We're a small start-up writing navigation software for lunar rovers, and we can't get further on recorded data. We need a four-wheeled test rover to drive in an indoor basalt yard, for us and two partner universities. Three a year is all we'll ever build. The first should be with its users this term, and they will keep changing what is on it. Middle-priced lab kit, please: sound, but not flight hardware.

It has to stand on our trolley shelf: 700 long, 550 wide, 600 mm headroom. One person carries it, so aim for 10 kg without payload. On top of that it takes 1.5 kg of guest instruments. I want at least 0.25 m/s, slopes of 20°, turning on the spot, and 100 mm clear under the body. All four wheels must stay down when two opposite corners stand 100 mm higher than the other two. The yard is full of fine, sharp dust. Plan for 1.5 hours at an average of 55 W for everything; our packs and chargers are 14.8 V. There must be a stop button anyone can slap. It must not run away downhill afterwards, and the computer should stay up.

The sensors are already bought: three bar-shaped stereo cameras (the biggest is 156 x 33 x 30 mm), a laser scanner (87 deep, 63 wide, 98 high, about 450 g) and a small depth camera, 44 x 48 mm. All look forward and 10 to 20° down. The computer board is 170 x 140 mm and the radio 146 x 80 x 50 mm. People should be able to swap a battery in a minute and see the boards without opening anything.

**Design reasoning**

I start with the weight, since everything hangs on it. My tally is 3.55 kg for frame and panels, 2.4 for rockers and axle, 2.45 for wheels and drives, 0.6 for the battery, and 2.4 for electronics, sensors and mast. That makes 11.4 kg, already over the wish. With payload it is 12.9 kg, or 127 N, and 32 N a wheel. I size for that, and allow 3 g on carried items for bumps.

On a 20° slope, with a rolling resistance of 0.2 in loose sand, the pull is 127 × (sin 20° + 0.2 cos 20°) = 67 N. A large wheel helps in sand, and 218 mm over the grousers with a 410 mm wheelbase gives 628 mm of length. Shared evenly, the climb asks 67 × 0.109 / 4 = 1.8 N m a wheel. If the rear pair does two thirds of the work, it asks 2.4 N m.

**Turning without steering**

Steered wheels would scrub less. For a turn on the spot they stand at about 45°, where a wheel 218 × 62 mm needs 99 mm each side of its centre. Beside a 250 mm body that makes the rover 646 mm wide, and it adds four actuators. Skid steering keeps it at 480 mm. The price is torque: on firm ground with friction 0.8, a wheel can need up to 0.8 × 32 × 0.109 = 2.8 N m for the seconds that a turn lasts.

**Keeping four wheels down**

A rigid chassis would hang a wheel in the air on the opposite-corner test. I put front and rear wheel of each side on one rocker and join the rockers by a differential, so the body takes their mean pitch. Corners 100 mm up tilt each rocker by asin(100/410) = 14°. I stop them at ±20°.

The differential could be a bar across the outside. On 100 mm levers its ends would travel ±34 mm, through space that the payload and leads want, with its joints in the dust. Four mitre gears in a closed case of 73 × 56 × 52 mm fit in the body's lower bay instead. The design torque is 15 N m, which is 73 N at one wheel, 205 mm from the pivot along the rover, and over half the rover's weight. At a mean gear radius of 17.2 mm, each of two meshes carries 436 N; tooth-root stress is 436 / (8 × 1.72 × 0.32) = 99 MPa, easy for case-hardened steel, which stands about 300 under reversing load. The 5 mm stop pin at 25 mm radius sees 600 N, 4.25 mm out from the rocker's face; that bends it to about 210 MPa, half the yield of a drawn steel pin.

Each rocker turns on a hollow shaft in two sealed bearings 107.5 mm apart. Its 10 mm bore passes a 6.5 mm plug beside a 3 mm lead, so the motor leads are finished parts. They leave by a slot that opens the loaded section, so the shaft is quenched and tempered 42CrMo4.

The rocker is milled from 16 mm 6061, with a channel in each arm for the lead; leads outside the arm would catch on rocks. The pocket leaves 2.5 mm walls and a 1.5 mm floor. A sideways scrub of 0.8 × 73 = 58 N at the ground, 205 mm beyond the pocket's start along the arm, bends it to about 43 MPa. The twist that comes with it, 58 × 0.103 = 6 N m on an open channel, is to be worked out before release and tested.

**A drive inside the wheel**

Mounted inboard, a 72 mm gearmotor would stick 56 mm out of the arm at axle height, where rocks pass. I put it inside the hub, in a tube that is also the wheel's axle. A 12 W motor with 231:1 gives 28 rpm, 2.2 N m rated and 4 N m peak. Two 6805 bearings, 29 mm apart with the wheel's middle between them, carry the load, so the gearhead bears no weight. An Oldham coupling of steel hub, bronze slider and 7075 disc takes up misalignment. By estimate its friction still loads the gearhead's shaft with 84 N at peak, of about 100 N allowed.

The wheel is printed in nylon powder in one piece: rim, 14 spokes and 14 grousers need no tooling for twelve a year. At 4 N m one grouser takes 37 N at its tip, 37 × 14 / 64.6 = 8 MPa at its 2.5 mm root.

**A body that users can change**

A folded sheet box would be lighter, but every new sensor would need new holes. Slotted 20 mm aluminium profile takes a nut anywhere, and the bars need little more than a saw and a drilling jig. The frame is 390 × 250 × 210 mm, with the battery, converter and motor boards low, and the computer, radio and power board above. Floor, tray and sheet brackets are laser-cut 5052, some bent. Lid, rear panel and battery door are clear polycarbonate. The payload stands on four spacers that pass through the lid onto the top rails, and their tops lie 1.25 mm above the lid's highest screw head.

At the front a shelf on two struts carries the sensors. A short post leaning 12° holds the three cameras, so they look down by the same angle. The scanner is clamped at 14° and the depth camera at 15°. The sensors' leads run over the lid. Loops beside the body would hang 36 mm inboard of the front wheels' grousers, where rocks could catch them. Only the top camera's lead passes outside, 15 mm from the left side; it drops straight to its socket and stays about 250 mm above the ground.

Against dust there are sealed bearings, a lip seal in each hub, an O-ring under each motor cap, a silicone block round each motor lead and a felt seal at each pivot.

**Power and stopping**

A 14.8 V, 6.6 Ah pack holds 98 Wh, and 98 / 55 = 1.8 h. The stop button opens a relay and a transistor in the motor supply, so one stuck relay contact cannot keep the drives live. It also drops relays that short each motor. The electronics have their own fuse and stay on. Motor leads have a slack loop for the rocker's swing, and no slip rings.

**Assembly and service**

The half axles and differential are built on the bench, with leads drawn through and gears shimmed. Pivot blocks, rails, uprights and cross members go round them, then floor, tray, top rails, panels and lid. Shelf and sensors follow, then rockers with their drives, the wheels, and last the battery. Five screws free a wheel. Two thumb screws free the battery door, which carries no wires; then two straps and one plug free the pack.

**Check against the brief**

- Size: met, 628 × 480 × 502 mm of 700 × 550 × 600.
- Mass: missed, about 11.4 kg against 10, to be weighed. The frame with its panels is the heaviest group, at 3.55 kg. A folded sheet box is lighter but loses the slots. The side panels named below, in 2 mm polycarbonate at 2.4 kg/m², add 2 × 0.39 × 0.21 × 2.4 = 0.4 kg, and 3% to the loads above, which changes no verdict. Question to the buyer: may it weigh about 11.8 kg?
- Payload of 1.5 kg: met. At 3 g it pulls 44 N, or 11 N on each M4 screw, which holds hundreds.
- Speed: met on firm ground, 0.32 m/s on the grouser tips. In sand to be tested: sunk to the rim it makes 0.28 m/s before slip, and more than 10% of slip takes that below 0.25, and would call for a faster gearhead with less torque.
- 20° slope: to be tested, for grip and for motor heat. Shared evenly, the torque is within the rating; a rear pair that does two thirds of the work is over it at 2.4 N m, though below the peak. The heat of the longest climb has to be worked out first; if it is too much, the motors must be stronger.
- Turning on the spot: met on firm ground for seconds at a time, above rated torque and below peak. In deep sand to be tested.
- Clearance: met on firm ground, 110 mm under the lowest screw ends of the body. With the grousers sunk to the rim, 96 mm is left. Question to the buyer: does clearance count from the sand? Then it is missed, and the frame must sit 4 mm higher. The drive flanges at the wheels lie lower, at 83 mm.
- Opposite corners: met, 14° of 20°.
- Running time: met on paper with a fresh pack. 1.5 h at 55 W takes 84% of its charge, so an aged pack may fall short, and must be replaced once it holds under 5.6 Ah.
- Stop: supply cut and computer kept up, met in the circuit plan, to be tested on the built boards. Not running away downhill: not shown. There is no mechanical brake, so on 20° I expect a creep of a few centimetres a second, to be tested before it is used on slopes. The slope turns each wheel with 127 × sin 20° × 0.109 / 4 = 1.2 N m. A motor that makes 28 rpm at 2.2 N m and still pulls 4 N m holds this, when shorted, at no more than 28 × 1.2 / (4 − 2.2) = 19 rpm, or 0.21 m/s, even without gear friction. Spring-applied brakes find no room in the hubs and would draw current all the while, so two wheel chocks, not in the model yet, are to hold it once it is stopped. The creep itself stays open: it has to be worked out from the motor's data, and unless the buyer allows it, the drives must grow to take brakes.
- Dust: to be tested at the seals of the running gear. Missed for the electronics: the body's sides are open, so dust reaches the boards and the fan. Clear side panels, cut out round the pivot collars, and filtered cooling air must keep it out; the size of the filter, the seal at the collars and whether the boards then stay cool have to be worked out. The left panel needs holes for the antennas, and the top camera's lead, which now enters on that side, must come in through the lid to an angled plug.
- Sensor angles: met, 12 to 15° of 10 to 20°.
- Battery change in a minute: to be timed. Boards in view: met, through the clear lid and the open sides.
- Cost: not costed; prices must be asked for.
- First rover this term: not shown; it hangs on delivery times for gears, milled parts and boards.

The side panels, the filtered air, the top camera's way in through the lid and the wheel chocks are not in the model that follows. They, the open sums above and the buyer's answers hold up its release.

design.py (build123d, millimetres) builds the pieces and their assembly, and ends with product, the parts list, where each made piece names the folder of its shop programs. Its other words: bodies: what moves as one, the first standing still; joins: how the copies of a body hold; joints: a tree, each at 0 in the pose drawn; holds_by: the pair that keeps a setting, or hand, or load; lifted: off the floor for this move; stops: copies that meet at the end of a range; couples: gears, screws, belts and cables; rolls: how it runs on the floor; cables: drawn only; order: each copy with the way it comes from, and how far; show: about six seconds of the product at work; along: threaded on before the wire is fixed; carries: the load of its use; yearly: how many are made in a year; spec: the ratings, loads, sizes and flows of such a product; drives: what moves each axis; tools: tool points with their payload; tolerances: datums, sizes and fits that matter, by piece. Part 1 of 4:

FILE: design.py
"""Four-wheel lunar laboratory rover: slotted aluminium frame, two rockers on a differential, a gearmotor in each wheel hub.

The front is toward -x and the left side toward -y.
"""
import math

from build123d import *


# ---------------------------------------------------------------- running gear
WHEELBASE = 410
RISE = 72  # rocker pivot above the axles
ROCKER_Y = 168  # outer face of a rocker from the centre plane
SWING = 20  # rocker travel each way
ARM_L = math.hypot(WHEELBASE / 2, RISE)
ARM_DROOP = math.degrees(math.atan2(RISE, WHEELBASE / 2))
ARM_ANGLES = (180 + ARM_DROOP, -ARM_DROOP)

# Wheel and drive: z runs outward from the rocker's outer face
RIM_D, RIM_T = 190, 2.5
WHEEL_Z, WHEEL_W = 8, 62
GROUSERS, GROUSER_H, GROUSER_T, GROUSER_R = 14, 14, 2.5, 9
SPOKES, SPOKE_W, SPOKE_T, SPOKE_INSET = 7, 7, 5, 4  # in each of two staggered rows
SPOKE_ROOT_R, SPOKE_TIP_R, RIM_RIB = 12, 4, 1.5
TREAD_RIBS, TREAD_RIB_W, TREAD_RIB_H = 4, 1.5, 1  # round the rim: one at each edge, two between
HUB_D, HUB_LIP, PRINT_PLAY = 54, 4, 0.4
TIP_R = RIM_D / 2 + GROUSER_H
PIVOT_Z = TIP_R + RISE
DISC_D, DISC_T, DISC_BOSS_L = 48, 3, 8
DISC_SCREWS, DISC_PCD = 5, 38
DISC_RECESS_D, DISC_RECESS_H, DISC_PIP_D = 16, 1.5, 6
FIT, LEAD_IN = 0.03, 0.5  # taken off a spigot that slides into its bore; chamfer at the bore's mouth
PRESS, PIN_OVERSIZE = 0.02, 0.01  # interference of a bearing or bush in its seat; of an m6 pin in an H7 hole, which is also shut in at its ends
WHEEL_BEARING = (25, 37, 7)  # 6805
BEARING_Z, SPACER_L, SPACER_BORE = 14.5, 22, 34
SEAT_END = BEARING_Z + 2 * WHEEL_BEARING[2] + SPACER_L
END_PLAY = 0.15
SLEEVE_D, SLEEVE_Z, SLEEVE_END, SLEEVE_PILOT, SLEEVE_TAP = 44, 7, 65, 32, 7
BORE_RING = (34.6, 38.2, 1.5)  # snap ring SB 37: inside, groove, width
SHAFT_RING = (24.2, 27.7, 1.2)  # snap ring SW 25: groove, outside, width
SEAL_BORE, SEAL_W, SEAL_Z = 28, 4, 7.5  # sealing ring G 28 x 37 x 4
FLANGE_D, FLANGE_T, FLANGE_PCD = 52, 6, 40
SPIGOT_D, SPIGOT_L, NOSE_D, NOSE_T = 30, 3, 24, 3
MOTOR_D, MOTOR_FACE, MOTOR_PLAY = 22, 56, 0.2
GEARHEAD_L, MOTOR_L, ENCODER_L = 36, 28, 8
MOTOR_PILOT, MOTOR_PCD, MOTOR_LEAD_Z = 12, 17, -6
OUTPUT_D, OUTPUT_FLAT, OUTPUT_L = 6, 2.5, 12.5  # the flat is measured from the axis
CLAMP, CLAMP_R, CLAMP_Z, CLAMP_PLAY = (17, 18, 6.5), 1.5, 61, 0.02  # hub on the gearhead's shaft: its flats and length, its corners
CLAMP_SLIT, CLAMP_HINGE, CLAMP_SCREW_Y, CLAMP_STEP = 1, 2, 5.7, (5, 2.5)  # the step takes the screw's head
FLOAT, END_FLOAT = 0.4, 0.5  # Oldham coupling: each way along x on the hub and along y in the disc; on each side of the slider's floor
SLIDER_D, SLIDER_W, SLIDER_R, SLIDER_FLOOR, SLIDER_HOLE = 29, 23, 3.2, 1, 8
SLIDER_POCKET, SLIDER_POCKET_R = (CLAMP[0] + 2 * FLOAT, CLAMP[1] + 2 * FIT, CLAMP[2]), 1.7  # too short to go on the hub crosswise
SLIDER_Z, SLIDER_L = CLAMP_Z + END_FLOAT, SLIDER_POCKET[2] + SLIDER_FLOOR
DISC_POCKET_D, DISC_POCKET_W, DISC_POCKET_END = SLIDER_D + 2 * FLOAT, SLIDER_W + 2 * FIT, SLIDER_Z + SLIDER_L + END_FLOAT
CARRIER_D, CARRIER_Z = 14, (-9, -6.5)  # last planet carrier, one piece with the output shaft
CAP_D, CAP_T, CAP_SPIGOT_L, CAP_HOLLOW_D, CAP_HOLLOW_H = 49, 3, 2, 24, 1.5
O_RING, O_RING_STEP_D, O_RING_STEP_H = 1.5, 33.8, 1.15
WHEEL_PHASES = (0, -15, 0, 12)  # left front, left rear, right rear, right front

# Rocker: x along the rover, y up, z outward from its outer face
ROCKER_T, ARM_W, ARM_END_D, BOSS_D, ARM_BLEND = 16, 44, 50, 70, 12
RECESS_D, RECESS_H = 44, 8
RING_T, RING_PCD, RING_TAP = 4, 57, 8
PILOT_D, PILOT_L, SHAFT_SCREWS, SHAFT_PCD = 16, 6, 6, 26
LID_FROM, LID_TO, LID_REBATE, LID_PLAY = 35, 191, 1, 0.3
LID_SCREWS = [(x, y) for x in (43, 186) for y in (-18, 18)]
LID_TAP = 6.5
POCKET_FROM, POCKET_TO, POCKET_W, POCKET_H, POCKET_R = 48, 182, 39, 14.5, 6
CHANNEL_W, CHANNEL_H = 8, 10  # cable way
LEAD_D, LEAD_GAP, LEAD_BEND_R, GUARD_D = 3, 1, 10, 3.8  # six-core motor lead, and the sleeve shrunk on it where it leaves the shaft
LEAD_SEAL_X, LEAD_SEAL_T, LEAD_SEAL_SQUEEZE = 195, 6, 0.15  # soft silicone block round it, under the motor tube's flange
DRIVE_PLUG_D, DRIVE_PLUG_L, DRIVE_PLUG_X = 6.5, 36, 130  # mated plug and socket in each arm
CLIP_BASE, CLIP_T, CLIP_W, CLIP_MOUTH = 13, 1, 6, 5.5  # holds the socket
STOP_R, STOP_PIN_D, STOP_PIN_L, STOP_PIN_IN, STOP_PLAY = 25, 5, 12, 6, 0.6

# Axle: z runs outward from the centre of the differential
INNER_BEARING, OUTER_BEARING = (15, 28, 7), (17, 30, 7)  # 6902 locates the shaft, 6903 floats on it
INNER_BEARING_Z, OUTER_BEARING_Z, OUTER_FLOAT = 30.5, 138, 1
AXLE_RING, AXLE_RING_PLAY = (25.3, 28.8, 1.2), 0.1  # snap ring SB 28: inside, groove, width
SHAFT_FLANGE_D, SHAFT_FLANGE_T, SHAFT_SHOULDER_D = 33, 5, 20
SHAFT_BORE, SHAFT_BORE_Z, SHAFT_SLOT, SHAFT_SLOT_FLARE = 10, 50, (80, 104, 9), 2.4  # cable way, which passes a plug beside a lead: from, to, width; chamfer round its mouth
SHAFT_WAIST_D, SHAFT_END_Z, SHAFT_TAP, END_WASHER = 16.8, 16.5, 10, (5.3, 20, 3)
KEY, KEY_DEPTH, KEY_ROOM, KEY_SEAT_R = 5, 3, 2.3, 2  # DIN 6885 B 5 x 5: depth in the shaft and in the hub; the seat's corners
GEAR_KEY_L, AXLE_KEY_L = 12, 16
DOWEL_D, DOWEL_L, DOWEL_OUT, DOWEL_SLOT_L, DOWEL_SLOT_H, DOWEL_PLAY = 4, 10, 4.5, 5, 5.5, 0.03  # each clocks a piloted flange, in a radial slot
CASE_DOWEL_L, CASE_DOWEL_IN, AXLE_NOTCH_L, AXLE_NOTCH_R = 8, 4.5, 5, 1.6  # shut in between a blind hole in the case and a blind notch in the tube's flange
AXLE_D, AXLE_WAIST_D, AXLE_BORE, AXLE_FROM, AXLE_TO = 34, 30, 25, 25, 146
AXLE_SPIGOT_D, AXLE_SHOULDER_D, AXLE_SHOULDER_L, AXLE_RAMP = 44, 38, 3, 6
AXLE_WAIST_Z, AXLE_WINDOW, AXLE_WINDOW_R = 44, (56, 92, 21), 4.5  # the leads swing clear in the window
TIE_Z, TIE_W, TIE_T, TIE_HEAD = 74, 2.5, 1, 4.5  # cable tie that holds the motor leads to the shaft
AXLE_FLANGE_D, AXLE_FLANGE_T, AXLE_PCD = 58, 6, 51
BLOCK_W, BLOCK_T, BLOCK_SCREW_X, BLOCK_TAP = 70, 10, 26, 9
FELT_T, FELT_GAP = 3, 2.5  # seal between the pivot block's collar and the rocker: as cut, as squeezed
COLLAR_D, COLLAR_END, LOBE_W, STOP_SLOT_H = 44, ROCKER_Y - ROCKER_T - FELT_GAP, 12, 4.5
BLOCK_WINDOW_D, BLOCK_WINDOWS = 12, [(-24, -24), (24, -24)]
SET_SCREW_L = 16
MODULE, TEETH, FACE_W, BACKLASH = 2, 20, 8, 0.06  # mitre gears; the backlash is that of a mesh, as shimmed
GEAR_BORE, IDLER_BORE, GEAR_HUB_D, GEAR_WEB_Z, GEAR_BACK = 14, 12, 24, 23.5, 30
SHIM, IDLER_SHIM, IDLER_PLAY = (14, 20, 0.5), (10, 16, 0.5), 0.02  # DIN 988, chosen at assembly in steps of 0.05
CROSS_SHAFT_D, CROSS_SHAFT_L, BUSH_L, BUSH_FLANGE_D, BUSH_FLANGE_T = 10, 75, 17, 18, 1
CASE, CASE_R, CASE_TAP = (73, 56, 52), 4, 8
CASE_POCKET, CASE_POCKET_R = (2 * (GEAR_BACK + BUSH_FLANGE_T + IDLER_SHIM[2] + IDLER_PLAY), 46, 49), 14  # the corners leave walls for the dowels' holes
CASE_SCREWS = [(x, y) for x in (-32, 32) for y in (-23.5, 23.5)]
KEEPER_W, KEEPER_L, KEEPER_PLAY = 20, 32, 0.7  # tabs of the case's lid

# ---------------------------------------------------------------- frame: 20 x 20 profile, slot 6
PROFILE, PROFILE_R, CORE_D = 20, 1.5, 4.2
SLOT_W, SLOT_LIP, SLOT_ROOM, SLOT_KNEE, SLOT_H, SLOT_FLOOR = 6.2, 1.6, 12, 3.1, 6.1, 6
FRAME_L, FRAME_W, FRAME_H, LOWER_BAY = 390, 250, 210, 80
FRAME_Z = PIVOT_Z - 66
TOP_Z = FRAME_Z + FRAME_H
LEVELS = (FRAME_Z + PROFILE / 2, FRAME_Z + 1.5 * PROFILE + LOWER_BAY, TOP_Z - PROFILE / 2)
POST_X, RAIL_Y = (FRAME_L - PROFILE) / 2, (FRAME_W - PROFILE) / 2
RAIL_L, CROSS_L = FRAME_L - 2 * PROFILE, FRAME_W - 2 * PROFILE
END_TAP, KEY_HOLE_D, RAIL_SINK_D, RAIL_SINK_H = 12, 4, 8, 6.5
GUSSET, GUSSET_W, GUSSET_T, GUSSET_RIB, GUSSET_HOLE = 28, 20, 3, 2, 18  # die-cast corner bracket under the rear end of each top rail
BLOCK_UP, BLOCK_DOWN = LEVELS[1] - PROFILE / 2 - PIVOT_Z, PIVOT_Z - LEVELS[0] - PROFILE / 2

# ---------------------------------------------------------------- panels and brackets
THIN, SHEET, THICK = 1, 1.5, 2  # aluminium sheets; bends have an inside radius of one thickness
PANE, REAR_PANE = 2, 3  # polycarbonate; the rear panel takes a slap on the stop button
WASHER = (4.3, 9, 0.8)  # ISO 7089 M4
LARGE_WASHER = {3: (3.2, 9, 0.8), 4: (4.3, 12, 1), 5: (5.3, 15, 1)}  # ISO 7093; on plastic they keep the pressure under 15 MPa
CLEAR = {2.5: 2.9, 3: 3.4, 4: 4.5, 5: 5.5}  # clearance holes
SINK = {3: 6.8}  # countersink for ISO 10642
PANE_HOLE, PANEL_R = 5.5, 3
STANDOFF_D, STANDOFF_L, CLINCH_HOLE = 4.2, 8, {3: 4.2, 4: 5.4}
GROMMET = (19, 25, 31, 2)  # bore, hole, flange, flange thickness
FLOOR_SCREWS = [(x, s * RAIL_Y) for s in (-1, 1) for x in (-150, 0, 150)]
TRAY_SCREWS = [(x, s * RAIL_Y) for s in (-1, 1) for x in (-70, 70)]
TOP_SCREWS = [(x, s * RAIL_Y) for s in (-1, 1) for x in (-165, -85, -5, 60)]
CORNER_SCREWS, CORNER_TAP, CORNER_HOLE = [(e * POST_X, s * RAIL_Y) for e in (-1, 1) for s in (-1, 1)], 6.5, 6.6  # in the uprights' cores
PAYLOAD_SCREWS, PAYLOAD_SPACER, PAYLOAD_HOLE = [(x, s * RAIL_Y) for s in (-1, 1) for x in (85, 165)], (4.3, 12, 7), 13.5  # the spacers stand on the top rails, through the lid, aft of all leads and higher than all screw heads
FRONT_SCREWS = [(s * RAIL_Y, 150) for s in (-1, 1)]  # y, z
REAR_SCREWS = [(s * RAIL_Y, z) for s in (-1, 1) for z in (240, 290)]
DOOR_H, DOOR_GAP = 100, 1
DOOR_Z, REAR_H = FRAME_Z + DOOR_H / 2, FRAME_H - DOOR_H - DOOR_GAP
DOOR_SCREWS = [(s * RAIL_Y, DOOR_Z) for s in (-1, 1)]
TRAY_L, TRAY_W, TRAY_Z = 344, 244, LEVELS[1] + PROFILE / 2
DECK_Z, LID_Z = TRAY_Z + SHEET, TOP_Z + PANE
TRAY_WINDOWS = [(-75, -32, 130, 100), (97, -60, 100, 50), (125, 50, 70, 90)]  # x, y, length, width
TRAY_GROMMETS = [(41, 89), (9, 89), (-23, 89), (60, 10), (-130, 75)]
LID_GROMMETS = [(2, -88), (-62, 75)]
TAB_X, TAB_W, TAB_Y, TAB_H, TAB_RELIEF = -144, 34, -112, 19, 2  # antenna tab of the tray
ANTENNAS, ANTENNA_Z = [(-152, -5), (-136, 0)], 247  # x, lean
ANTENNA_L, ANTENNA_D, ANTENNA_TIP_D, ANTENNA_REACH = 130, 10, 7, 22
SMA_D, SMA_HOLE = 6.35, 6.5  # RP-SMA, 1/4-36
STOP_BUTTON_AT, MAIN_SWITCH_AT = (20, 286), (62, 286)  # y, z
STOP_BUTTON_HOLE, MAIN_SWITCH_HOLE = 16.2, (19.2, 13)

# ---------------------------------------------------------------- sensor shelf and mast
FRONT_X = -FRAME_L / 2 - THIN
SHELF_Z, SHELF_X, SHELF_FLANGE = 296, -262, 26
SHELF_SCREWS = [(y, LEVELS[2]) for y in (-50, 50, -95, 95)]
STRUT_W, STRUT_TAB, STRUT_KNEE_X, STRUT_KNEE_Z, STRUT_HOLE = 14, 20, -238, 270, 12
STRUT_SCREWS = [(s * RAIL_Y, STRUT_KNEE_Z - STRUT_HOLE) for s in (-1, 1)]
MAST_X, MAST_LEAN, MAST_FROM, MAST_L = -234, 12, 9, 108
SOCKET, SOCKET_L, HEAD_SOCKET_L, SOCKET_WALL, HEAD_SINK_D = 27, 20, 16, 3.5, 16
SOCKET_SCREWS = (MAST_FROM + SOCKET_L - 9, MAST_FROM + MAST_L - HEAD_SOCKET_L / 2)  # along the post, in its rear slot
FOOT, FOOT_SCREWS = (44, 52, 5), [(x, y) for x in (-14, 14) for y in (-20, 20)]
CAMERA_PLATE, CAMERA_BACK, SPINE_W, SPINE_T = (56, 116, 8), 16, 56, 5
CAMERA_SCREW_Y, CAMERA_GAP, CAMERA_SETBACK = 22, 0.3, 15
LOW_CAMERA, MID_CAMERA, TOP_CAMERA = (31, 150, 30), (33, 156, 30), (25, 76, 25)  # deep, long, high
LOW_CAMERA_Z = MAST_FROM + MAST_L + CAMERA_PLATE[2] + LOW_CAMERA[2] / 2
MID_CAMERA_Z = LOW_CAMERA_Z + (LOW_CAMERA[2] + MID_CAMERA[2]) / 2 + CAMERA_GAP
TOP_CAMERA_Z = MID_CAMERA_Z + (MID_CAMERA[2] + TOP_CAMERA[2]) / 2 + CAMERA_GAP
SCANNER, SCANNER_TILT = (87, 63, 98), 14
SCANNER_X, SCANNER_Y, SCANNER_Z, SCANNER_PIVOT = -240, -93.5, 324, 9  # its clamp screws, and their height above its base
FINS, FIN_PITCH, FIN_GAP, FIN_H, FIN_FROM = 14, 5.5, 2.5, 2.5, 41
SCANNER_BASE, SCANNER_COVER, SCANNER_WINDOW, SCANNER_WINDOW_Z = 19, 4, (53, 48), 68  # seams of its base and rear cover; its window, above the base
SEAM = 0.6  # width and depth of the seams in bought cases
YOKE_W, YOKE_TOP, YOKE_SPARE, YOKE_SCREW_Y = 18, 6, 14, 9
YOKE_X = SCANNER_X + (SCANNER_Z - SHELF_Z - 2 * THICK) * math.tan(math.radians(SCANNER_TILT))
TOF, TOF_TILT, TOF_X, TOF_Y = (8, 44, 48), 15, -257, 82  # time-of-flight module: lens housing; its bracket's heel
TOF_PITCH, TOF_SCREWS = 5.5, [(y, 36) for y in (-15, 15)]
TOF_BRACKET_W, TOF_FOOT, TOF_LEG, TOF_FOOT_SCREWS = 40, 24, 44, [(15, y) for y in (-12, 12)]

# ---------------------------------------------------------------- electronics
PCB = 1.6
BOARD_LIFT = STANDOFF_L - SHEET
COMPUTER, COMPUTER_AT = (170, 140), (-75, -32)
COMPUTER_HOLES = [(x, y) for x in (-80, 80) for y in (-65, 65)]
HEAT_SINK, HEAT_SINK_AT, HEAT_SINK_FINS, HEAT_SINK_BASE = (56, 50, 26), (5, -45), 10, 7
FAN, FAN_T, FAN_HOLE, FAN_BORE, FAN_HUB, FAN_BLADES, FAN_STRUT = 40, 10, 3.5, 37.4, 21, 7, (3.8, 2)  # sunk between the fins
FAN_AT, FAN_SCREWS, FAN_POST_D = (0, -3), [(x, y) for x in (-16, 16) for y in (-16, 16)], 6
HEAT_SINK_SCREWS = [(x, y) for x in (-22, 22) for y in (-19, 19)]
USB_CARD, USB_CARD_AT, USB_SOCKET, USB_SOCKETS = (108, 56), (30, -14), (13, 12, 15), (-46, -15, 16)
PORTS, PORTS_AT = (96, 17, 14), (-25, 61.5)
RADIO, RADIO_AT = (146, 80, 50), (97, -60)
RADIO_FACE, RADIO_FACE_AT, RADIO_SEAM_X = (55, 27), (-17, 23), 42
RADIO_SCREWS = [(x, y) for x in (-60, 60) for y in (-30, 30)]
NETWORK, NETWORK_AT, NETWORK_SCREWS = (74, 100, 26), (-133, -10), [(0, -35), (0, 35)]
CONVERTER, CONVERTER_AT, CONVERTER_FINS = (105, 32, 78), (117, -86), 12
CONVERTER_SCREWS = [(-40, 5), (40, 5)]
IMU, IMU_AT, IMU_SCREWS = (36, 26, 12), (0, 0), [(-13, 0), (13, 0)]
BATTERY, BATTERY_AT, BATTERY_R = (46, 140, 46), (130, 10), 3
CRADLE_WALL, CRADLE_BASE, CRADLE_H, CRADLE_PLAY, CRADLE_SCREW_X, CRADLE_EAR = 2.5, 5, 14, 0.6, 38, 20
STRAP_W, STRAP_T, STRAP_Y, STRAP_TUNNEL = 20, 1.5, 40, 2
XT60, XT60_AT, HOLDER_L = (32, 8, 16), (16, 79, 33), 14  # the pack's mated plug and socket, on the cradle
MOTOR_BOARD, MOTOR_BOARDS_AT = (112, 60), [(-90, -50), (-90, 50)]
MOTOR_BOARD_HOLES = [(x, y) for x in (-51.5, 51.5) for y in (-25.5, 25.5)]
MOTOR_PLUGS = {"supply": (-11, -23), "front": (50, 10), "rear": (50, -10), "usb": (-56, 9)}
POWER_BOARD, POWER_BOARD_AT = (100, 56), (5, 60, 272)
POWER_BOARD_HOLES = [(x, y) for x in (-45.5, 45.5) for y in (-23.5, 23.5)]
POWER_PLUGS = {"battery": (-36, -11), "switch": (-10, 20), "stop": (32, 21), "converter": (-4, -19), "left": (21.5, -19), "right": (34.5, -19)}
BOARD_BRACKET_FOOT, BOARD_BRACKET_SCREWS, BOARD_BRACKET_WINDOW = 17, (-30, 30), (72, 36)
BOARD_BRACKET_Y = POWER_BOARD_AT[1] - STANDOFF_L + SHEET / 2
BOARD_BRACKET_HOLE = 11  # foot screws from the upright leg

SUB = Mode.SUBTRACT
ON_BASE = (Align.CENTER, Align.CENTER, Align.MIN)
HANGING = (Align.CENTER, Align.CENTER, Align.MAX)


# ================================================================ sketches and patterns
def circle_of(pcd, count, start=45):
    """Evenly spaced points on a pitch circle."""
    angles = [math.radians(start + 360 * k / count) for k in range(count)]
    return [(pcd / 2 * math.cos(a), pcd / 2 * math.sin(a)) for a in angles]


def shifted(points, by):
    return [(x + by[0], y + by[1]) for x, y in points]


def half_section(points):
    """The section of a round piece from (diameter, z, optional chamfer) corners."""
    with BuildSketch(Plane.XZ) as section:
        with BuildLine():
            Polyline([(p[0] / 2, p[1]) for p in points], close=True)
        make_face()
        for d, z, size in [p for p in points if len(p) == 3]:
            chamfer(section.vertices().sort_by_distance((d / 2, z, 0))[0], size)
    return section.sketch


def ring_section(bore, outside, width):
    return half_section([(bore, 0), (outside, 0), (outside, width), (bore, width)])


def bore_with_lead_in(diameter, depth):
    """What a chamfered bore takes away; its mouth is at z = 0."""
    with BuildPart() as bore:
        revolve(half_section([(0, 0), (diameter + 2 * LEAD_IN, 0), (diameter, LEAD_IN), (diameter, depth), (0, depth)]))
    return bore.part


def bent_section(line, thickness, plane=Plane.XZ):
    """Sheet along a centre line, bent at each corner with an inside radius of one thickness."""
    points = [Vector(*p) for p in line]
    ways = [(b - a).normalized() for a, b in zip(points, points[1:])]
    pairs = list(zip([ways[0], *ways], [*ways, ways[-1]]))
    offsets = [Vector(-a.Y - b.Y, a.X + b.X) * (thickness / 2 / (1 + a.dot(b))) for a, b in pairs]
    with BuildSketch(plane) as section:
        with BuildLine():
            Polyline([p - o for p, o in zip(points, offsets)] + [p + o for p, o in zip(points, offsets)][::-1], close=True)
        make_face()
        for p, o, (a, b) in list(zip(points, offsets, pairs))[1:-1]:
            inward = o if a.cross(b).Z > 0 else -o
            fillet(section.vertices().sort_by_distance(p + inward)[0], thickness)
            fillet(section.vertices().sort_by_distance(p - inward)[0], 2 * thickness)
    return section.sketch


def profile_section():
    """20 x 20 extrusion with four 6 mm T-slots and a core hole for M5."""
    face = PROFILE / 2
    half = [(SLOT_W / 2, face), (SLOT_W / 2, face - SLOT_LIP), (SLOT_ROOM / 2, face - SLOT_LIP), (SLOT_ROOM / 2, face - SLOT_KNEE), (SLOT_FLOOR / 2, face - SLOT_H)]
    with BuildSketch() as section:
        RectangleRounded(PROFILE, PROFILE, PROFILE_R)
        with PolarLocations(0, 4):
            Polygon(*half[::-1], *[(-x, y) for x, y in half], align=None, mode=SUB)
        Circle(CORE_D / 2, mode=SUB)
    return section.sketch


def plate_outline(length, width, holes, radius=PANEL_R):
    """A rounded rectangle with groups of holes: (diameter, points)."""
    with BuildSketch() as outline:
        RectangleRounded(length, width, radius)
        for d, points in holes:
            with Locations(*points):
                Circle(d / 2, mode=SUB)
    return outline.sketch


# ================================================================ wheel and drive
def make_wheel():
    inside = RIM_D / 2 - RIM_T
    rows = [(WHEEL_Z + SPOKE_INSET, 0), (WHEEL_Z + WHEEL_W - SPOKE_INSET - SPOKE_T, 180 / SPOKES)]
    with BuildPart() as wheel:
        with BuildSketch(Plane.XY.offset(WHEEL_Z)):
            Circle(RIM_D / 2)
            Circle(inside, mode=SUB)
        extrude(amount=WHEEL_W)
        with BuildSketch(*[Plane.XY.offset(WHEEL_Z + k * (WHEEL_W - TREAD_RIB_W) / (TREAD_RIBS - 1)) for k in range(TREAD_RIBS)]):
            Circle(RIM_D / 2 + TREAD_RIB_H)
            Circle(inside, mode=SUB)
        extrude(amount=TREAD_RIB_W)
        with Locations((0, 0, WHEEL_Z)):
            Cylinder(HUB_D / 2, SLEEVE_END + HUB_LIP - WHEEL_Z, align=ON_BASE)
        for z, turn in rows:
            with BuildSketch(Plane.XY.offset(z), mode=Mode.PRIVATE) as web:
                Circle(inside - RIM_RIB)
                Circle(HUB_D / 2 + 0.5, mode=SUB)
                with PolarLocations(RIM_D / 4, SPOKES, turn + 180 / GROUSERS - 90):
                    Rectangle(RIM_D / 2, SPOKE_W, mode=SUB)
                fillet([v for v in web.vertices() if math.hypot(v.X, v.Y) < HUB_D], SPOKE_ROOT_R)
                fillet([v for v in web.vertices() if math.hypot(v.X, v.Y) > inside - RIM_RIB - 0.1], SPOKE_TIP_R)
            with Locations((0, 0, z)):
                Cylinder(inside + RIM_T / 2, SPOKE_T, align=ON_BASE)
            extrude(web.sketch, amount=SPOKE_T, mode=SUB)
        with BuildSketch(Plane.XZ.offset(-GROUSER_T / 2)) as paddle:
            with Locations((RIM_D / 2 - 1, WHEEL_Z)):
                Rectangle(GROUSER_H + 1, WHEEL_W, align=Align.MIN)
            fillet(paddle.vertices().group_by(Axis.X)[-1], GROUSER_R)
        grouser = extrude(amount=GROUSER_T, mode=Mode.PRIVATE)
        with PolarLocations(0, GROUSERS, -90):
            add(grouser)
        bore, lip = SLEEVE_D + PRINT_PLAY, SLEEVE_PILOT + 2 * PRINT_PLAY
        revolve(half_section([(0, WHEEL_Z), (bore + 2, WHEEL_Z), (bore, WHEEL_Z + 1), (bore, SLEEVE_END), (lip, SLEEVE_END), (lip, WHEEL_Z + WHEEL_W), (0, WHEEL_Z + WHEEL_W)]), mode=SUB)
        with BuildSketch(Plane.XY.offset(SLEEVE_END)), PolarLocations(DISC_PCD / 4, DISC_SCREWS, 90):  # notches for the disc's screws
            SlotCenterToCenter(DISC_PCD / 2, CLEAR[3] + PRINT_PLAY)
        extrude(amount=HUB_LIP, mode=SUB)
    return wheel.part


DISC_Z = SLEEVE_END + HUB_LIP
DISC_FACE = DISC_Z + DISC_T


def slider_outline(diameter, width):
    """A circle with two flats that run along y."""
    with BuildSketch() as outline:
        Circle(diameter / 2)
        Rectangle(width, 2 * diameter, mode=Mode.INTERSECT)
        fillet(outline.vertices(), SLIDER_R)
    return outline.sketch


def make_hub_disc():
    """Clamps the wheel on the sleeve and closes the hub. The coupling slider drives it by the two flat walls of its pocket, and bears none of the rover's weight."""
    boss, back, floor = SLEEVE_PILOT - FIT, DISC_Z - DISC_BOSS_L, DISC_FACE - DISC_RECESS_H
    with BuildPart() as disc:
        revolve(half_section([
            (0, back), (boss, back, 0.5), (boss, DISC_Z), (DISC_D, DISC_Z), (DISC_D, DISC_FACE, 0.5), (DISC_RECESS_D, DISC_FACE), (DISC_RECESS_D, floor), (DISC_PIP_D, floor), (DISC_PIP_D, DISC_FACE), (0, DISC_FACE)]))
        with BuildSketch(Plane.XY.offset(back)):
            add(slider_outline(DISC_POCKET_D, DISC_POCKET_W))
        extrude(amount=DISC_POCKET_END - back, mode=SUB)
        with Locations(*[(x, y, DISC_FACE) for x, y in circle_of(DISC_PCD, DISC_SCREWS, 90)]):
            CounterSinkHole(CLEAR[3] / 2, SINK[3] / 2, DISC_T, 90)
    return disc.part


def make_coupling_slider():
    """Greased middle piece of an Oldham coupling: it slides one way on the clamp hub and the other way in the disc.
    Only its friction loads the gearhead's shaft sideways, 46 N at rated torque and 84 N at the peak. Its floor braces the walls and keeps it on the hub"""
    with BuildPart() as slider:
        extrude(slider_outline(SLIDER_D, SLIDER_W), amount=SLIDER_L)
        chamfer(slider.faces().sort_by(Axis.Z)[-1].edges(), LEAD_IN)
        with BuildSketch():
            RectangleRounded(*SLIDER_POCKET[:2], SLIDER_POCKET_R)
        extrude(amount=SLIDER_POCKET[2], mode=SUB)
        chamfer(slider.faces().sort_by(Axis.Z)[0].inner_wires()[0].edges(), LEAD_IN)
        Hole(SLIDER_HOLE / 2)
    return slider.part


def clamp_outline():
    with BuildSketch() as outline:
        RectangleRounded(*CLAMP[:2], CLAMP_R)
    return outline.sketch


def clamp_bore():
    with BuildSketch() as bore:
        Circle((OUTPUT_D + CLAMP_PLAY) / 2)
        with Locations((OUTPUT_FLAT + CLAMP_PLAY / 2, 0)):
            Rectangle(OUTPUT_D, OUTPUT_D, align=(Align.MIN, Align.CENTER), mode=SUB)
    return bore.sketch


def make_clamp_hub():
    """Its screw shuts the slit and presses one jaw on the flat of the gearhead's shaft. It passes through the wheel bearings"""
    with BuildPart() as hub:
        with BuildSketch():
            add(clamp_outline())
            add(clamp_bore(), mode=SUB)
            with Locations((0, CLAMP_HINGE - CLAMP[1] / 2)):
                Rectangle(CLAMP_SLIT, CLAMP[1], align=(Align.CENTER, Align.MIN), mode=SUB)
            with Locations(CLAMP_STEP):
                Rectangle(*CLAMP[:2], align=Align.MIN, mode=SUB)
        extrude(amount=CLAMP[2])
        with Locations(Plane((0, CLAMP_SCREW_Y, CLAMP[2] / 2), z_dir=(1, 0, 0))):
            Cylinder(CLEAR[3] / 2, CLAMP[0], align=ON_BASE, mode=SUB)
            Cylinder(3 / 2, CLAMP[0], align=HANGING, mode=SUB)
    return hub.part


BORE_GROOVE = (BEARING_Z - END_PLAY - BORE_RING[2], BEARING_Z - END_PLAY + 0.1)
SHAFT_GROOVE = (SEAT_END + END_PLAY - 0.1, SEAT_END + END_PLAY + SHAFT_RING[2])


def make_hub_sleeve():
    """Turns on two bearings round the motor tube and carries the wheel"""
    seat = WHEEL_BEARING[1] - PRESS
    with BuildPart() as sleeve:
        revolve(half_section([
            (seat, SLEEVE_Z, 0.5), (SLEEVE_D, SLEEVE_Z, 0.5), (SLEEVE_D, SLEEVE_END, 0.5), (SLEEVE_PILOT, SLEEVE_END, 0.5), (SLEEVE_PILOT, SEAT_END), (seat, SEAT_END),
            (seat, BORE_GROOVE[1]), (BORE_RING[1], BORE_GROOVE[1]), (BORE_RING[1], BORE_GROOVE[0]), (seat, BORE_GROOVE[0])]))
        with Locations(*[(x, y, SLEEVE_END) for x, y in circle_of(DISC_PCD, DISC_SCREWS, 90)]):
            Cylinder(3 / 2, SLEEVE_TAP, align=HANGING, mode=SUB)
    return sleeve.part


SPACER_D = WHEEL_BEARING[1] - 0.1


def make_bearing_spacer():
    """Between the outer rings of a wheel's bearings"""
    with BuildPart() as spacer:
        revolve(ring_section(SPACER_BORE, SPACER_D, SPACER_L))
    return spacer.part


NOSE_END = MOTOR_FACE + NOSE_T


def make_motor_tube():
    """The wheel's fixed axle: the gearmotor lies inside it."""
    seat, bore, spigot = WHEEL_BEARING[0], MOTOR_D + MOTOR_PLAY, SPIGOT_D - FIT
    with BuildPart() as tube:
        revolve(half_section([
            (bore, -SPIGOT_L, 0.5), (spigot, -SPIGOT_L, 0.5), (spigot, 0), (FLANGE_D, 0), (FLANGE_D, FLANGE_T, 0.5), (SEAL_BORE, FLANGE_T), (SEAL_BORE, BEARING_Z, 0.5), (seat, BEARING_Z),
            (seat, SHAFT_GROOVE[0]), (SHAFT_RING[0], SHAFT_GROOVE[0]), (SHAFT_RING[0], SHAFT_GROOVE[1]), (seat, SHAFT_GROOVE[1]), (seat, NOSE_END - NOSE_T), (NOSE_D, NOSE_END),
            (MOTOR_PILOT, NOSE_END), (MOTOR_PILOT, MOTOR_FACE), (bore, MOTOR_FACE)]))
        with Locations(*circle_of(FLANGE_PCD, 4)):
            Cylinder(4 / 2, FLANGE_T, align=ON_BASE, mode=SUB)
        with Locations(*[(x, y, MOTOR_FACE) for x, y in circle_of(MOTOR_PCD, 4)]):
            Cylinder(CLEAR[2.5] / 2, NOSE_T, align=ON_BASE, mode=SUB)
    return tube.part


def make_motor_cap():
    """Closes the arm behind the encoder; z = 0 lies on the rocker's inner face."""
    spigot = SPIGOT_D - 2 * FIT
    with BuildPart() as cap:
        revolve(half_section([(0, -CAP_T), (CAP_D, -CAP_T, 0.5), (CAP_D, 0), (spigot, 0), (spigot, CAP_SPIGOT_L, 0.4), (CAP_HOLLOW_D, CAP_SPIGOT_L), (CAP_HOLLOW_D, -CAP_HOLLOW_H), (0, -CAP_HOLLOW_H)]))
        with Locations(*circle_of(FLANGE_PCD, 4)):
            Cylinder(CLEAR[4] / 2, CAP_T, align=HANGING, mode=SUB)
    return cap.part


def make_gearmotor():
    """Gearhead, motor and encoder; z = 0 is the gearhead's face"""
    joint, rear, end = -GEARHEAD_L, -GEARHEAD_L - MOTOR_L, -GEARHEAD_L - MOTOR_L - ENCODER_L
    room, low, high = CARRIER_D + 0.4, CARRIER_Z[0] - 0.1, CARRIER_Z[1] + 0.1
    with BuildPart() as motor:
        revolve(half_section([
            (OUTPUT_D + 0.1, 2), (MOTOR_PILOT - FIT, 2, 0.3), (MOTOR_PILOT - FIT, 0), (MOTOR_D, 0, 0.5), (MOTOR_D, joint), (MOTOR_D - 2, joint), (MOTOR_D - 2, joint - 1), (MOTOR_D, joint - 1),
            (MOTOR_D, rear), (MOTOR_D - 1, rear), (MOTOR_D - 1, end, 1), (0, end), (0, low), (room, low), (room, high), (OUTPUT_D + 0.1, high)]))
        with Locations(*circle_of(MOTOR_PCD, 4)):
            Cylinder(2.5 / 2, 5, align=HANGING, mode=SUB)
    return motor.part


def make_gearmotor_shaft():
    with BuildPart() as shaft:
        revolve(half_section([(0, CARRIER_Z[0]), (CARRIER_D, CARRIER_Z[0]), (CARRIER_D, CARRIER_Z[1]), (OUTPUT_D, CARRIER_Z[1]), (OUTPUT_D, OUTPUT_L, 0.5), (0, OUTPUT_L)]))
        with Locations((OUTPUT_FLAT, 0, CLAMP_Z - MOTOR_FACE)):
            Box(OUTPUT_D, OUTPUT_D, OUTPUT_L, align=(Align.MIN, Align.CENTER, Align.MIN), mode=SUB)
    return shaft.part


# ================================================================ rockers and differential
def rocker_outline():
    with BuildSketch() as outline:
        Circle(BOSS_D / 2)
        with Locations(*[Rot(0, 0, a) for a in ARM_ANGLES]):
            Rectangle(ARM_L, ARM_W, align=(Align.MIN, Align.CENTER))
            with Locations((ARM_L, 0)):
                Circle(ARM_END_D / 2)
        fillet([v for v in outline.vertices() if math.hypot(v.X, v.Y) < ARM_L], ARM_BLEND)
    return outline.sketch


def on_arms(points):
    """Points given along an arm, on both arms of the rocker."""
    return [tuple((Rot(0, 0, a) * Pos(x, y)).position)[:2] for a in ARM_ANGLES for x, y in points]


def make_rocker():
    """One piece serves both sides. Each arm is a channel for the motor lead."""
    along = (Align.MIN, Align.CENTER)
    with BuildPart() as rocker:
        extrude(rocker_outline(), amount=-ROCKER_T)
        Cylinder(RECESS_D / 2, RECESS_H, align=HANGING, mode=SUB)
        with Locations((0, 0, -ROCKER_T)):
            add(bore_with_lead_in(PILOT_D, ROCKER_T), mode=SUB)
        for angle in ARM_ANGLES:
            arm = Plane.XY.rotated((0, 0, angle))
            with BuildSketch(arm), Locations((LID_FROM, 0)):
                Rectangle(LID_TO - LID_FROM, ARM_W + 2 * ARM_BLEND, align=along)
            extrude(amount=-LID_REBATE, mode=SUB)
            with BuildSketch(arm), Locations((POCKET_FROM, 0)):
                RectangleRounded(POCKET_TO - POCKET_FROM, POCKET_W, POCKET_R, align=along)
            extrude(amount=-POCKET_H, mode=SUB)
            with BuildSketch(arm):
                Rectangle(POCKET_FROM + CHANNEL_W, CHANNEL_W, align=along)
            extrude(amount=-RECESS_H, mode=SUB)
            with BuildSketch(arm), Locations((POCKET_TO - CHANNEL_W, 0)):
                Rectangle(ARM_L - POCKET_TO + CHANNEL_W, CHANNEL_W, align=along)
            extrude(amount=-CHANNEL_H, mode=SUB)
        with Locations(*on_arms([(ARM_L, 0)])):
            add(bore_with_lead_in(SPIGOT_D, ROCKER_T), rotation=(180, 0, 0), mode=SUB)
            with Locations((0, 0, -ROCKER_T)):
                Cylinder(O_RING_STEP_D / 2, O_RING_STEP_H, align=ON_BASE, mode=SUB)
        with Locations(*on_arms(shifted(circle_of(FLANGE_PCD, 4), (ARM_L, 0)))):
            Hole(CLEAR[4] / 2)
        with Locations(*circle_of(SHAFT_PCD, SHAFT_SCREWS, 0)):
            Hole(CLEAR[3] / 2)
        with Locations(*circle_of(RING_PCD, 4)):
            Cylinder(3 / 2, RING_TAP, align=HANGING, mode=SUB)
        with Locations(*on_arms(LID_SCREWS)):
            Cylinder(2.5 / 2, LID_REBATE + LID_TAP, align=HANGING, mode=SUB)
        with Locations((0, -STOP_R, -ROCKER_T)):
            Cylinder(STOP_PIN_D / 2, STOP_PIN_IN, align=ON_BASE, mode=SUB)
        with BuildSketch(Plane.XY.offset(-ROCKER_T)), Locations((0, SHAFT_PCD / 2)):
            SlotOverall(DOWEL_SLOT_L, DOWEL_D + DOWEL_PLAY, rotation=90)
        extrude(amount=DOWEL_SLOT_H, mode=SUB)
    return rocker.part


def make_arm_lid():
    """Lies flush in the arm, between the pivot ring and the motor tube's flange."""
    middle = (LID_FROM + LID_TO) / 2
    with BuildPart() as lid:
        with BuildSketch(), Locations((middle, 0)):
            add(plate_outline(LID_TO - LID_FROM - 2 * LID_PLAY, ARM_W, [(CLEAR[2.5], shifted(LID_SCREWS, (-middle, 0)))], 1))
        extrude(amount=THIN)
    return lid.part


LEAD_SEAL_Z = -CHANNEL_H / 2
LEAD_SEAL_H = round(CHANNEL_H / (1 - LEAD_SEAL_SQUEEZE), 1)


def make_lead_seal():
    """The motor tube's flange squeezes it, which shuts its slit and swells it against the walls: it grips the lead and closes the only way into the drive"""
    with BuildPart() as seal:
        with BuildSketch():
            Rectangle(CHANNEL_W, LEAD_SEAL_H)
            Circle(LEAD_D / 2, mode=SUB)
            Rectangle(CHANNEL_W, 0.4, align=(Align.MIN, Align.CENTER), mode=SUB)
        extrude(amount=LEAD_SEAL_T)
    return seal.part


def make_pivot_ring():
    with BuildPart() as ring:
        revolve(half_section([(RECESS_D, 0), (BOSS_D, 0), (BOSS_D, RING_T, 1), (RECESS_D, RING_T, 0.5)]))
        with Locations(*[(x, y, RING_T) for x, y in circle_of(RING_PCD, 4)]):
            CounterSinkHole(CLEAR[3] / 2, SINK[3] / 2, RING_T, 90)
    return ring.part


SHAFT_FACE = ROCKER_Y - ROCKER_T
SHAFT_SHOULDER = OUTER_BEARING_Z + OUTER_BEARING[2] + OUTER_FLOAT
SHAFT_STEP = INNER_BEARING_Z + 0.3
INNER_SHOULDER = INNER_BEARING_Z + INNER_BEARING[2]
GEAR_KEY_SEAT = (SHAFT_END_Z - KEY, SHAFT_END_Z + GEAR_KEY_L + KEY_SEAT_R)  # open at the shaft's end


def key_seat(span, radius):
    """What a key's seat takes from a shaft of this radius, on its +x side."""
    with BuildPart() as seat:
        with BuildSketch(Plane.YZ.offset(radius - KEY_DEPTH)), Locations((0, sum(span) / 2)):
            RectangleRounded(KEY, span[1] - span[0], KEY_SEAT_R)
        extrude(amount=KEY)
    return seat.part


def slot_flare():
    """What the chamfer round the cable slot takes from the shaft."""
    start, end, width = SHAFT_SLOT
    with BuildPart() as flare:
        with BuildSketch(Plane.XZ.offset(SHAFT_WAIST_D / 2 - SHAFT_SLOT_FLARE)), Locations((0, (start + end) / 2)):
            SlotOverall(end - start + 4 * SHAFT_SLOT_FLARE, width + 4 * SHAFT_SLOT_FLARE, rotation=90)
        extrude(amount=3 * SHAFT_SLOT_FLARE)
        chamfer(flare.faces().sort_by(Axis.Y)[-1].edges(), 2 * SHAFT_SLOT_FLARE)
    return flare.part


def make_rocker_shaft():
    """From quenched and tempered bar, since the slot for both motor leads opens a section that carries the body's pitch torque.
    One screw in its end clamps gear, shim and inner bearing against the shoulder; key and dowel lie in one plane, which levels the body."""
    inner, outer, pilot, gear, end = INNER_BEARING[0], OUTER_BEARING[0], PILOT_D - FIT, GEAR_BORE - FIT / 2, SHAFT_FACE + PILOT_L
    with BuildPart() as shaft:
        revolve(half_section([
            (0, SHAFT_END_Z), (gear, SHAFT_END_Z, 0.5), (gear, SHAFT_STEP), (inner, SHAFT_STEP, 0.2), (inner, INNER_SHOULDER), (SHAFT_WAIST_D, INNER_SHOULDER), (SHAFT_WAIST_D, OUTER_BEARING_Z - 3), (outer, OUTER_BEARING_Z - 2),
            (outer, SHAFT_SHOULDER), (SHAFT_SHOULDER_D, SHAFT_SHOULDER), (SHAFT_SHOULDER_D, SHAFT_FACE - SHAFT_FLANGE_T), (SHAFT_FLANGE_D, SHAFT_FACE - SHAFT_FLANGE_T, 0.5), (SHAFT_FLANGE_D, SHAFT_FACE),
            (pilot, SHAFT_FACE), (pilot, end, 0.5), (SHAFT_BORE, end, 1), (SHAFT_BORE, SHAFT_BORE_Z), (0, SHAFT_BORE_Z - 0.18 * SHAFT_BORE)]))
        with BuildSketch(Plane.XZ), Locations((0, sum(SHAFT_SLOT[:2]) / 2)):
            SlotOverall(SHAFT_SLOT[1] - SHAFT_SLOT[0], SHAFT_SLOT[2], rotation=90)
        extrude(amount=outer, mode=SUB)
        add(slot_flare(), mode=SUB)
        add(key_seat(GEAR_KEY_SEAT, GEAR_BORE / 2), rotation=(0, 0, -90), mode=SUB)
        with Locations(*[(x, y, SHAFT_FACE) for x, y in circle_of(SHAFT_PCD, SHAFT_SCREWS, 0)]):
            Cylinder(3 / 2, SHAFT_FLANGE_T, align=HANGING, mode=SUB)
        with Locations((0, SHAFT_PCD / 2, SHAFT_FACE)):
            Cylinder(DOWEL_D / 2, SHAFT_FLANGE_T, align=HANGING, mode=SUB)
        with Locations((0, 0, SHAFT_END_Z)):
            Cylinder(5 / 2, SHAFT_TAP, align=ON_BASE, mode=SUB)
    return shaft.part


AXLE_FACE, BLOCK_Z = CASE[1] / 2, RAIL_Y - BLOCK_T / 2
AXLE_GROOVE = (INNER_BEARING_Z - AXLE_RING_PLAY - AXLE_RING[2], INNER_BEARING_Z)
AXLE_WAIST = (AXLE_WAIST_Z - AXLE_RAMP, BLOCK_Z - AXLE_SHOULDER_L)  # with the ramps at its ends
AXLE_KEY_Z = BLOCK_Z + KEY_SEAT_R + 0.5
AXLE_KEY_SEAT = (AXLE_KEY_Z - KEY_SEAT_R, AXLE_KEY_Z + AXLE_KEY_L + KEY_SEAT_R)
AXLE_NOTCH_X = (AXLE_PCD - DOWEL_SLOT_L) / 2

def make_axle_tube():
    """Holds both bearings of a rocker shaft in line with the differential case. A dowel clocks it on the case; its key and shoulder place it in the pivot block."""
    inner, outer, spigot, fit, back = INNER_BEARING[1] - PRESS, OUTER_BEARING[1] - PRESS, AXLE_SPIGOT_D - FIT, AXLE_D - FIT, AXLE_FACE + AXLE_FLANGE_T
    with BuildPart() as tube:
        revolve(half_section([
            (inner, AXLE_FROM, 0.5), (spigot, AXLE_FROM, 0.5), (spigot, AXLE_FACE), (AXLE_FLANGE_D, AXLE_FACE), (AXLE_FLANGE_D, back, 0.5), (AXLE_SHOULDER_D, back),
            (AXLE_SHOULDER_D, AXLE_WAIST[0]), (AXLE_WAIST_D, AXLE_WAIST_Z), (AXLE_WAIST_D, AXLE_WAIST[1] - AXLE_RAMP), (AXLE_SHOULDER_D, AXLE_WAIST[1]), (AXLE_SHOULDER_D, BLOCK_Z),
            (fit, BLOCK_Z), (fit, AXLE_TO, 0.5), (outer, AXLE_TO, 0.5), (outer, OUTER_BEARING_Z), (AXLE_BORE, OUTER_BEARING_Z), (AXLE_BORE, INNER_SHOULDER), (inner, INNER_SHOULDER),
            (inner, AXLE_GROOVE[1]), (AXLE_RING[1], AXLE_GROOVE[1]), (AXLE_RING[1], AXLE_GROOVE[0]), (inner, AXLE_GROOVE[0])]))
        with BuildSketch(Plane.XZ), Locations((0, sum(AXLE_WINDOW[:2]) / 2)):
            RectangleRounded(AXLE_WINDOW[2], AXLE_WINDOW[1] - AXLE_WINDOW[0], AXLE_WINDOW_R)
        extrude(amount=AXLE_D, mode=SUB)
        add(key_seat(AXLE_KEY_SEAT, AXLE_D / 2), mode=SUB)
        with BuildSketch(Plane.YZ.offset(AXLE_NOTCH_X)), Locations((0, AXLE_FACE)):
            RectangleRounded(DOWEL_D + DOWEL_PLAY, 2 * AXLE_NOTCH_L, AXLE_NOTCH_R)
        extrude(amount=AXLE_D, mode=SUB)
        with Locations(*[(x, y, AXLE_FACE) for x, y in circle_of(AXLE_PCD, 4)]):
            Cylinder(CLEAR[3] / 2, AXLE_FLANGE_T, align=ON_BASE, mode=SUB)
    return tube.part


BLOCK_KEYWAY = (KEY + DOWEL_PLAY, AXLE_D / 2 + KEY_ROOM)  # width, and depth from the axis
STOP_ARC = SWING - math.degrees(STOP_PLAY / 2 / STOP_R)


def collar_outline():
    with BuildSketch() as outline:
        Circle(COLLAR_D / 2)
        SlotArc(CenterArc((0, 0), STOP_R, -90 - SWING, 2 * SWING), LOBE_W)
        fillet([v for v in outline.vertices() if v.Y < -1 and abs(math.hypot(v.X, v.Y) - COLLAR_D / 2) < 0.01], 7)
    return outline.sketch


def stop_slot():
    with BuildSketch() as slot:
        SlotArc(CenterArc((0, 0), STOP_R, -90 - STOP_ARC, 2 * STOP_ARC), STOP_PIN_D + STOP_PLAY)
    return slot.sketch


def make_pivot_seal():
    """Self-adhesive wool felt on the collar's end. It wipes the rocker's inner face all round the bore and the stop slot, and keeps the sand out of both"""
    with BuildPart() as seal:
        with BuildSketch():
            add(collar_outline())
            Circle(AXLE_D / 2, mode=SUB)
            add(stop_slot(), mode=SUB)
        extrude(amount=FELT_T)
    return seal.part


def make_pivot_block():
    """Stands between the bottom and middle rails; the arc slot ends the rocker's travel. A key takes the body's pitch torque, and a set screw on the key takes up the play."""
    with BuildPart() as block:
        with BuildSketch(Plane.XY.offset(BLOCK_Z)):
            with Locations((0, (BLOCK_UP - BLOCK_DOWN) / 2)):
                Rectangle(BLOCK_W, BLOCK_UP + BLOCK_DOWN)
            with Locations(*BLOCK_WINDOWS):
                Circle(BLOCK_WINDOW_D / 2, mode=SUB)
        extrude(amount=BLOCK_T)
        with BuildSketch(Plane.XY.offset(BLOCK_Z)):
            add(collar_outline())
        extrude(amount=COLLAR_END - BLOCK_Z)
        with Locations((0, 0, BLOCK_Z)):
            add(bore_with_lead_in(AXLE_D, COLLAR_END - BLOCK_Z), mode=SUB)
        with BuildSketch(Plane.XY.offset(COLLAR_END)):
            add(stop_slot())
        extrude(amount=-STOP_SLOT_H, mode=SUB)
        with Locations((0, 0, BLOCK_Z)):
            Box(BLOCK_KEYWAY[1], BLOCK_KEYWAY[0], COLLAR_END - BLOCK_Z, align=(Align.MIN, Align.CENTER, Align.MIN), mode=SUB)
        with Locations((0, 0, RAIL_Y)):
            Cylinder(5 / 2, BLOCK_W, rotation=(0, 90, 0), align=ON_BASE, mode=SUB)
        with Locations(*[(x, y, RAIL_Y) for x in (-BLOCK_SCREW_X, BLOCK_SCREW_X) for y in (BLOCK_UP, -BLOCK_DOWN)]):
            Cylinder(4 / 2, 2 * BLOCK_TAP, rotation=(90, 0, 0), mode=SUB)
    return block.part


def make_differential_case():
    """Closed, greased box for the four mitre gears"""
    with BuildPart() as case:
        Box(*CASE)
        fillet(case.edges().filter_by(Axis.Z), CASE_R)
        with BuildSketch(Plane.XY.offset(CASE[2] / 2)):
            RectangleRounded(*CASE_POCKET[:2], CASE_POCKET_R)
        extrude(amount=-CASE_POCKET[2], mode=SUB)
        with Locations(*[Plane((0, s * CASE[1] / 2, 0), z_dir=(0, -s, 0)) for s in (-1, 1)]):
            add(bore_with_lead_in(AXLE_SPIGOT_D, CASE[1] / 2), mode=SUB)
        with Locations(*[(-s * AXLE_PCD / 2, s * CASE[1] / 2) for s in (-1, 1)]):
            Cylinder(DOWEL_D / 2, 2 * CASE_DOWEL_IN, rotation=(90, 0, 0), mode=SUB)
        Cylinder(CROSS_SHAFT_D / 2, CASE[0], rotation=(0, 90, 0), mode=SUB)
        with Locations(*[(x, 0, z) for x, z in circle_of(AXLE_PCD, 4)]):
            Cylinder(3 / 2, CASE[1], rotation=(90, 0, 0), mode=SUB)
        with Locations(*[(x, y, CASE[2] / 2) for x, y in CASE_SCREWS]):
            Cylinder(3 / 2, CASE_TAP, align=HANGING, mode=SUB)
    return case.part


KEEPER_X = (CROSS_SHAFT_L + THIN) / 2 + KEEPER_PLAY
KEEPER_LINE = [(-KEEPER_X, -KEEPER_L), (-KEEPER_X, THIN / 2), (KEEPER_X, THIN / 2), (KEEPER_X, -KEEPER_L)]


def make_differential_lid():
    """Its two tabs keep the cross shaft from walking out"""
    with BuildPart() as lid:
        extrude(plate_outline(CASE[0], CASE[1] - 1, [(CLEAR[3], CASE_SCREWS)], CASE_R), amount=THIN)
        extrude(bent_section(KEEPER_LINE, THIN), amount=KEEPER_W / 2, both=True)
        fillet(lid.edges().filter_by(Axis.X).group_by(Axis.Z)[0], PANEL_R)
    return lid.part


def tooth_gap(scale):
    """One gap of a mitre gear on its back cone (Tredgold's involute), scaled toward the apex."""
    cone = MODULE * TEETH / 2 * math.sqrt(2)
    base = cone * math.cos(math.radians(20))
    involute = lambda r: math.tan(a := math.acos(min(base / r, 1))) - a
    half = lambda r: (math.pi * MODULE + BACKLASH) / 2 / (2 * cone) + involute(r) - involute(cone)
    flank = [(scale * r * math.sin(half(r)), scale * (r * math.cos(half(r)) - cone)) for r in (cone - 1.25 * MODULE, base, cone, cone + 1.2 * MODULE)]
    pitch = scale * MODULE * TEETH / 2
    with BuildSketch(Plane((pitch, 0, pitch), x_dir=(0, -1, 0), z_dir=(1, 0, 1))) as gap:
        with BuildLine():
            mirrored = [(-x, y) for x, y in flank]
            Polyline(flank[1], flank[0], mirrored[0], mirrored[1])
            ThreePointArc(*flank[1:])
            ThreePointArc(*mirrored[1:])
            Line(flank[3], mirrored[3])
        make_face()
    return gap.sketch


GEAR_PITCH_R = MODULE * TEETH / 2
GEAR_TOE = 1 - FACE_W / (GEAR_PITCH_R * math.sqrt(2))  # the small end of the teeth, as a share of the large


def on_cone(height, scale=1):
    """Diameter and z of a point on a mitre gear's back cone, at a height over the pitch circle."""
    return 2 * scale * (GEAR_PITCH_R + height / math.sqrt(2)), scale * (GEAR_PITCH_R - height / math.sqrt(2))


GEAR_RECESS_D, GEAR_FRONT = on_cone(-1.5 * MODULE, GEAR_TOE)


def make_mitre_gear(bore, keyed=False):
    """The apex is the origin; the keyway lies in line with a tooth gap"""
    with BuildPart() as gear:
        revolve(half_section([
            (bore, GEAR_FRONT), (GEAR_RECESS_D, GEAR_FRONT), on_cone(MODULE, GEAR_TOE), on_cone(MODULE), (2 * (2 * GEAR_PITCH_R - GEAR_WEB_Z), GEAR_WEB_Z), (GEAR_HUB_D, GEAR_WEB_Z), (GEAR_HUB_D, GEAR_BACK, 0.5), (bore, GEAR_BACK)]))
        gap = loft([tooth_gap(GEAR_TOE - 0.05), tooth_gap(1.05)], ruled=True, mode=Mode.PRIVATE)
        with PolarLocations(0, TEETH):
            add(gap, mode=SUB)
        if keyed:
            Box(KEY, bore / 2 + KEY_ROOM, GEAR_BACK, align=(Align.CENTER, Align.MAX, Align.MIN), mode=SUB)
    return gear.part


def make_idler_bush():
    """Flanged composite bush 10 x 12 x 17, which reaches in under the teeth"""
    bore, outside = CROSS_SHAFT_D + PIN_OVERSIZE + FIT, IDLER_BORE + PRESS
    with BuildPart() as bush:
        revolve(half_section([(bore, BUSH_FLANGE_T - BUSH_L, 0.2), (outside, BUSH_FLANGE_T - BUSH_L, 0.4), (outside, 0), (BUSH_FLANGE_D, 0), (BUSH_FLANGE_D, BUSH_FLANGE_T), (bore, BUSH_FLANGE_T, 0.4)]))
    return bush.part


# ================================================================ frame
def make_bar(length, sunk_holes=()):
    """Profile along z about its middle, tapped M5 at both ends."""
    with BuildPart() as bar:
        extrude(profile_section(), amount=length / 2, both=True)
        with Locations((0, 0, -length / 2), (0, 0, length / 2)):
            Cylinder(5 / 2, 2 * END_TAP, mode=SUB)
        for z in sunk_holes:
            with Locations(Plane((0, PROFILE / 2, z), z_dir=(0, 1, 0))):
                CounterBoreHole(CLEAR[4] / 2, RAIL_SINK_D / 2, RAIL_SINK_H, PROFILE)
    return bar.part


def make_top_rail():
    return make_bar(RAIL_L)


def make_pivot_rail():
    return make_bar(RAIL_L, (-BLOCK_SCREW_X, BLOCK_SCREW_X))


def make_cross_member():
    return make_bar(CROSS_L)


def make_mast_post():
    return make_bar(MAST_L)


def make_upright():
    """The heads of the joint screws slide in its slots; a key reaches them through the cross holes."""
    with BuildPart() as upright:
        extrude(profile_section(), amount=FRAME_H)
        with Locations(*[(0, 0, z - FRAME_Z) for z in LEVELS]):
            Cylinder(KEY_HOLE_D / 2, PROFILE, rotation=(0, 90, 0), mode=SUB)
        with Locations(*[(0, 0, z - FRAME_Z) for z in LEVELS[::2]]):
            Cylinder(KEY_HOLE_D / 2, PROFILE, rotation=(90, 0, 0), mode=SUB)
        with Locations((0, 0, FRAME_H)):
            Cylinder(5 / 2, CORNER_TAP, align=HANGING, mode=SUB)
    return upright.part


FLOOR_STANDOFFS = [p for at in MOTOR_BOARDS_AT for p in shifted(MOTOR_BOARD_HOLES, at)]
FLOOR_UNIT_SCREWS = shifted(CONVERTER_SCREWS, CONVERTER_AT) + shifted(IMU_SCREWS, IMU_AT)
CRADLE_SCREWS = [(-CRADLE_SCREW_X, 0), (CRADLE_SCREW_X, 0)]


def make_floor():
    with BuildPart() as floor:
        extrude(plate_outline(FRAME_L, FRAME_W, [(CLEAR[4], FLOOR_SCREWS), (STANDOFF_D, FLOOR_STANDOFFS), (CLEAR[3], FLOOR_UNIT_SCREWS), (CLINCH_HOLE[4], shifted(CRADLE_SCREWS, BATTERY_AT))]), amount=SHEET)
    return floor.part


TRAY_STANDOFFS = shifted(COMPUTER_HOLES, COMPUTER_AT)
BRACKET_SCREWS = [(POWER_BOARD_AT[0] + x, BOARD_BRACKET_Y - BOARD_BRACKET_HOLE) for x in BOARD_BRACKET_SCREWS]
TAB_LINE = [(TRAY_W / 2, SHEET / 2), (TAB_Y, SHEET / 2), (TAB_Y, TAB_H)]  # y, z
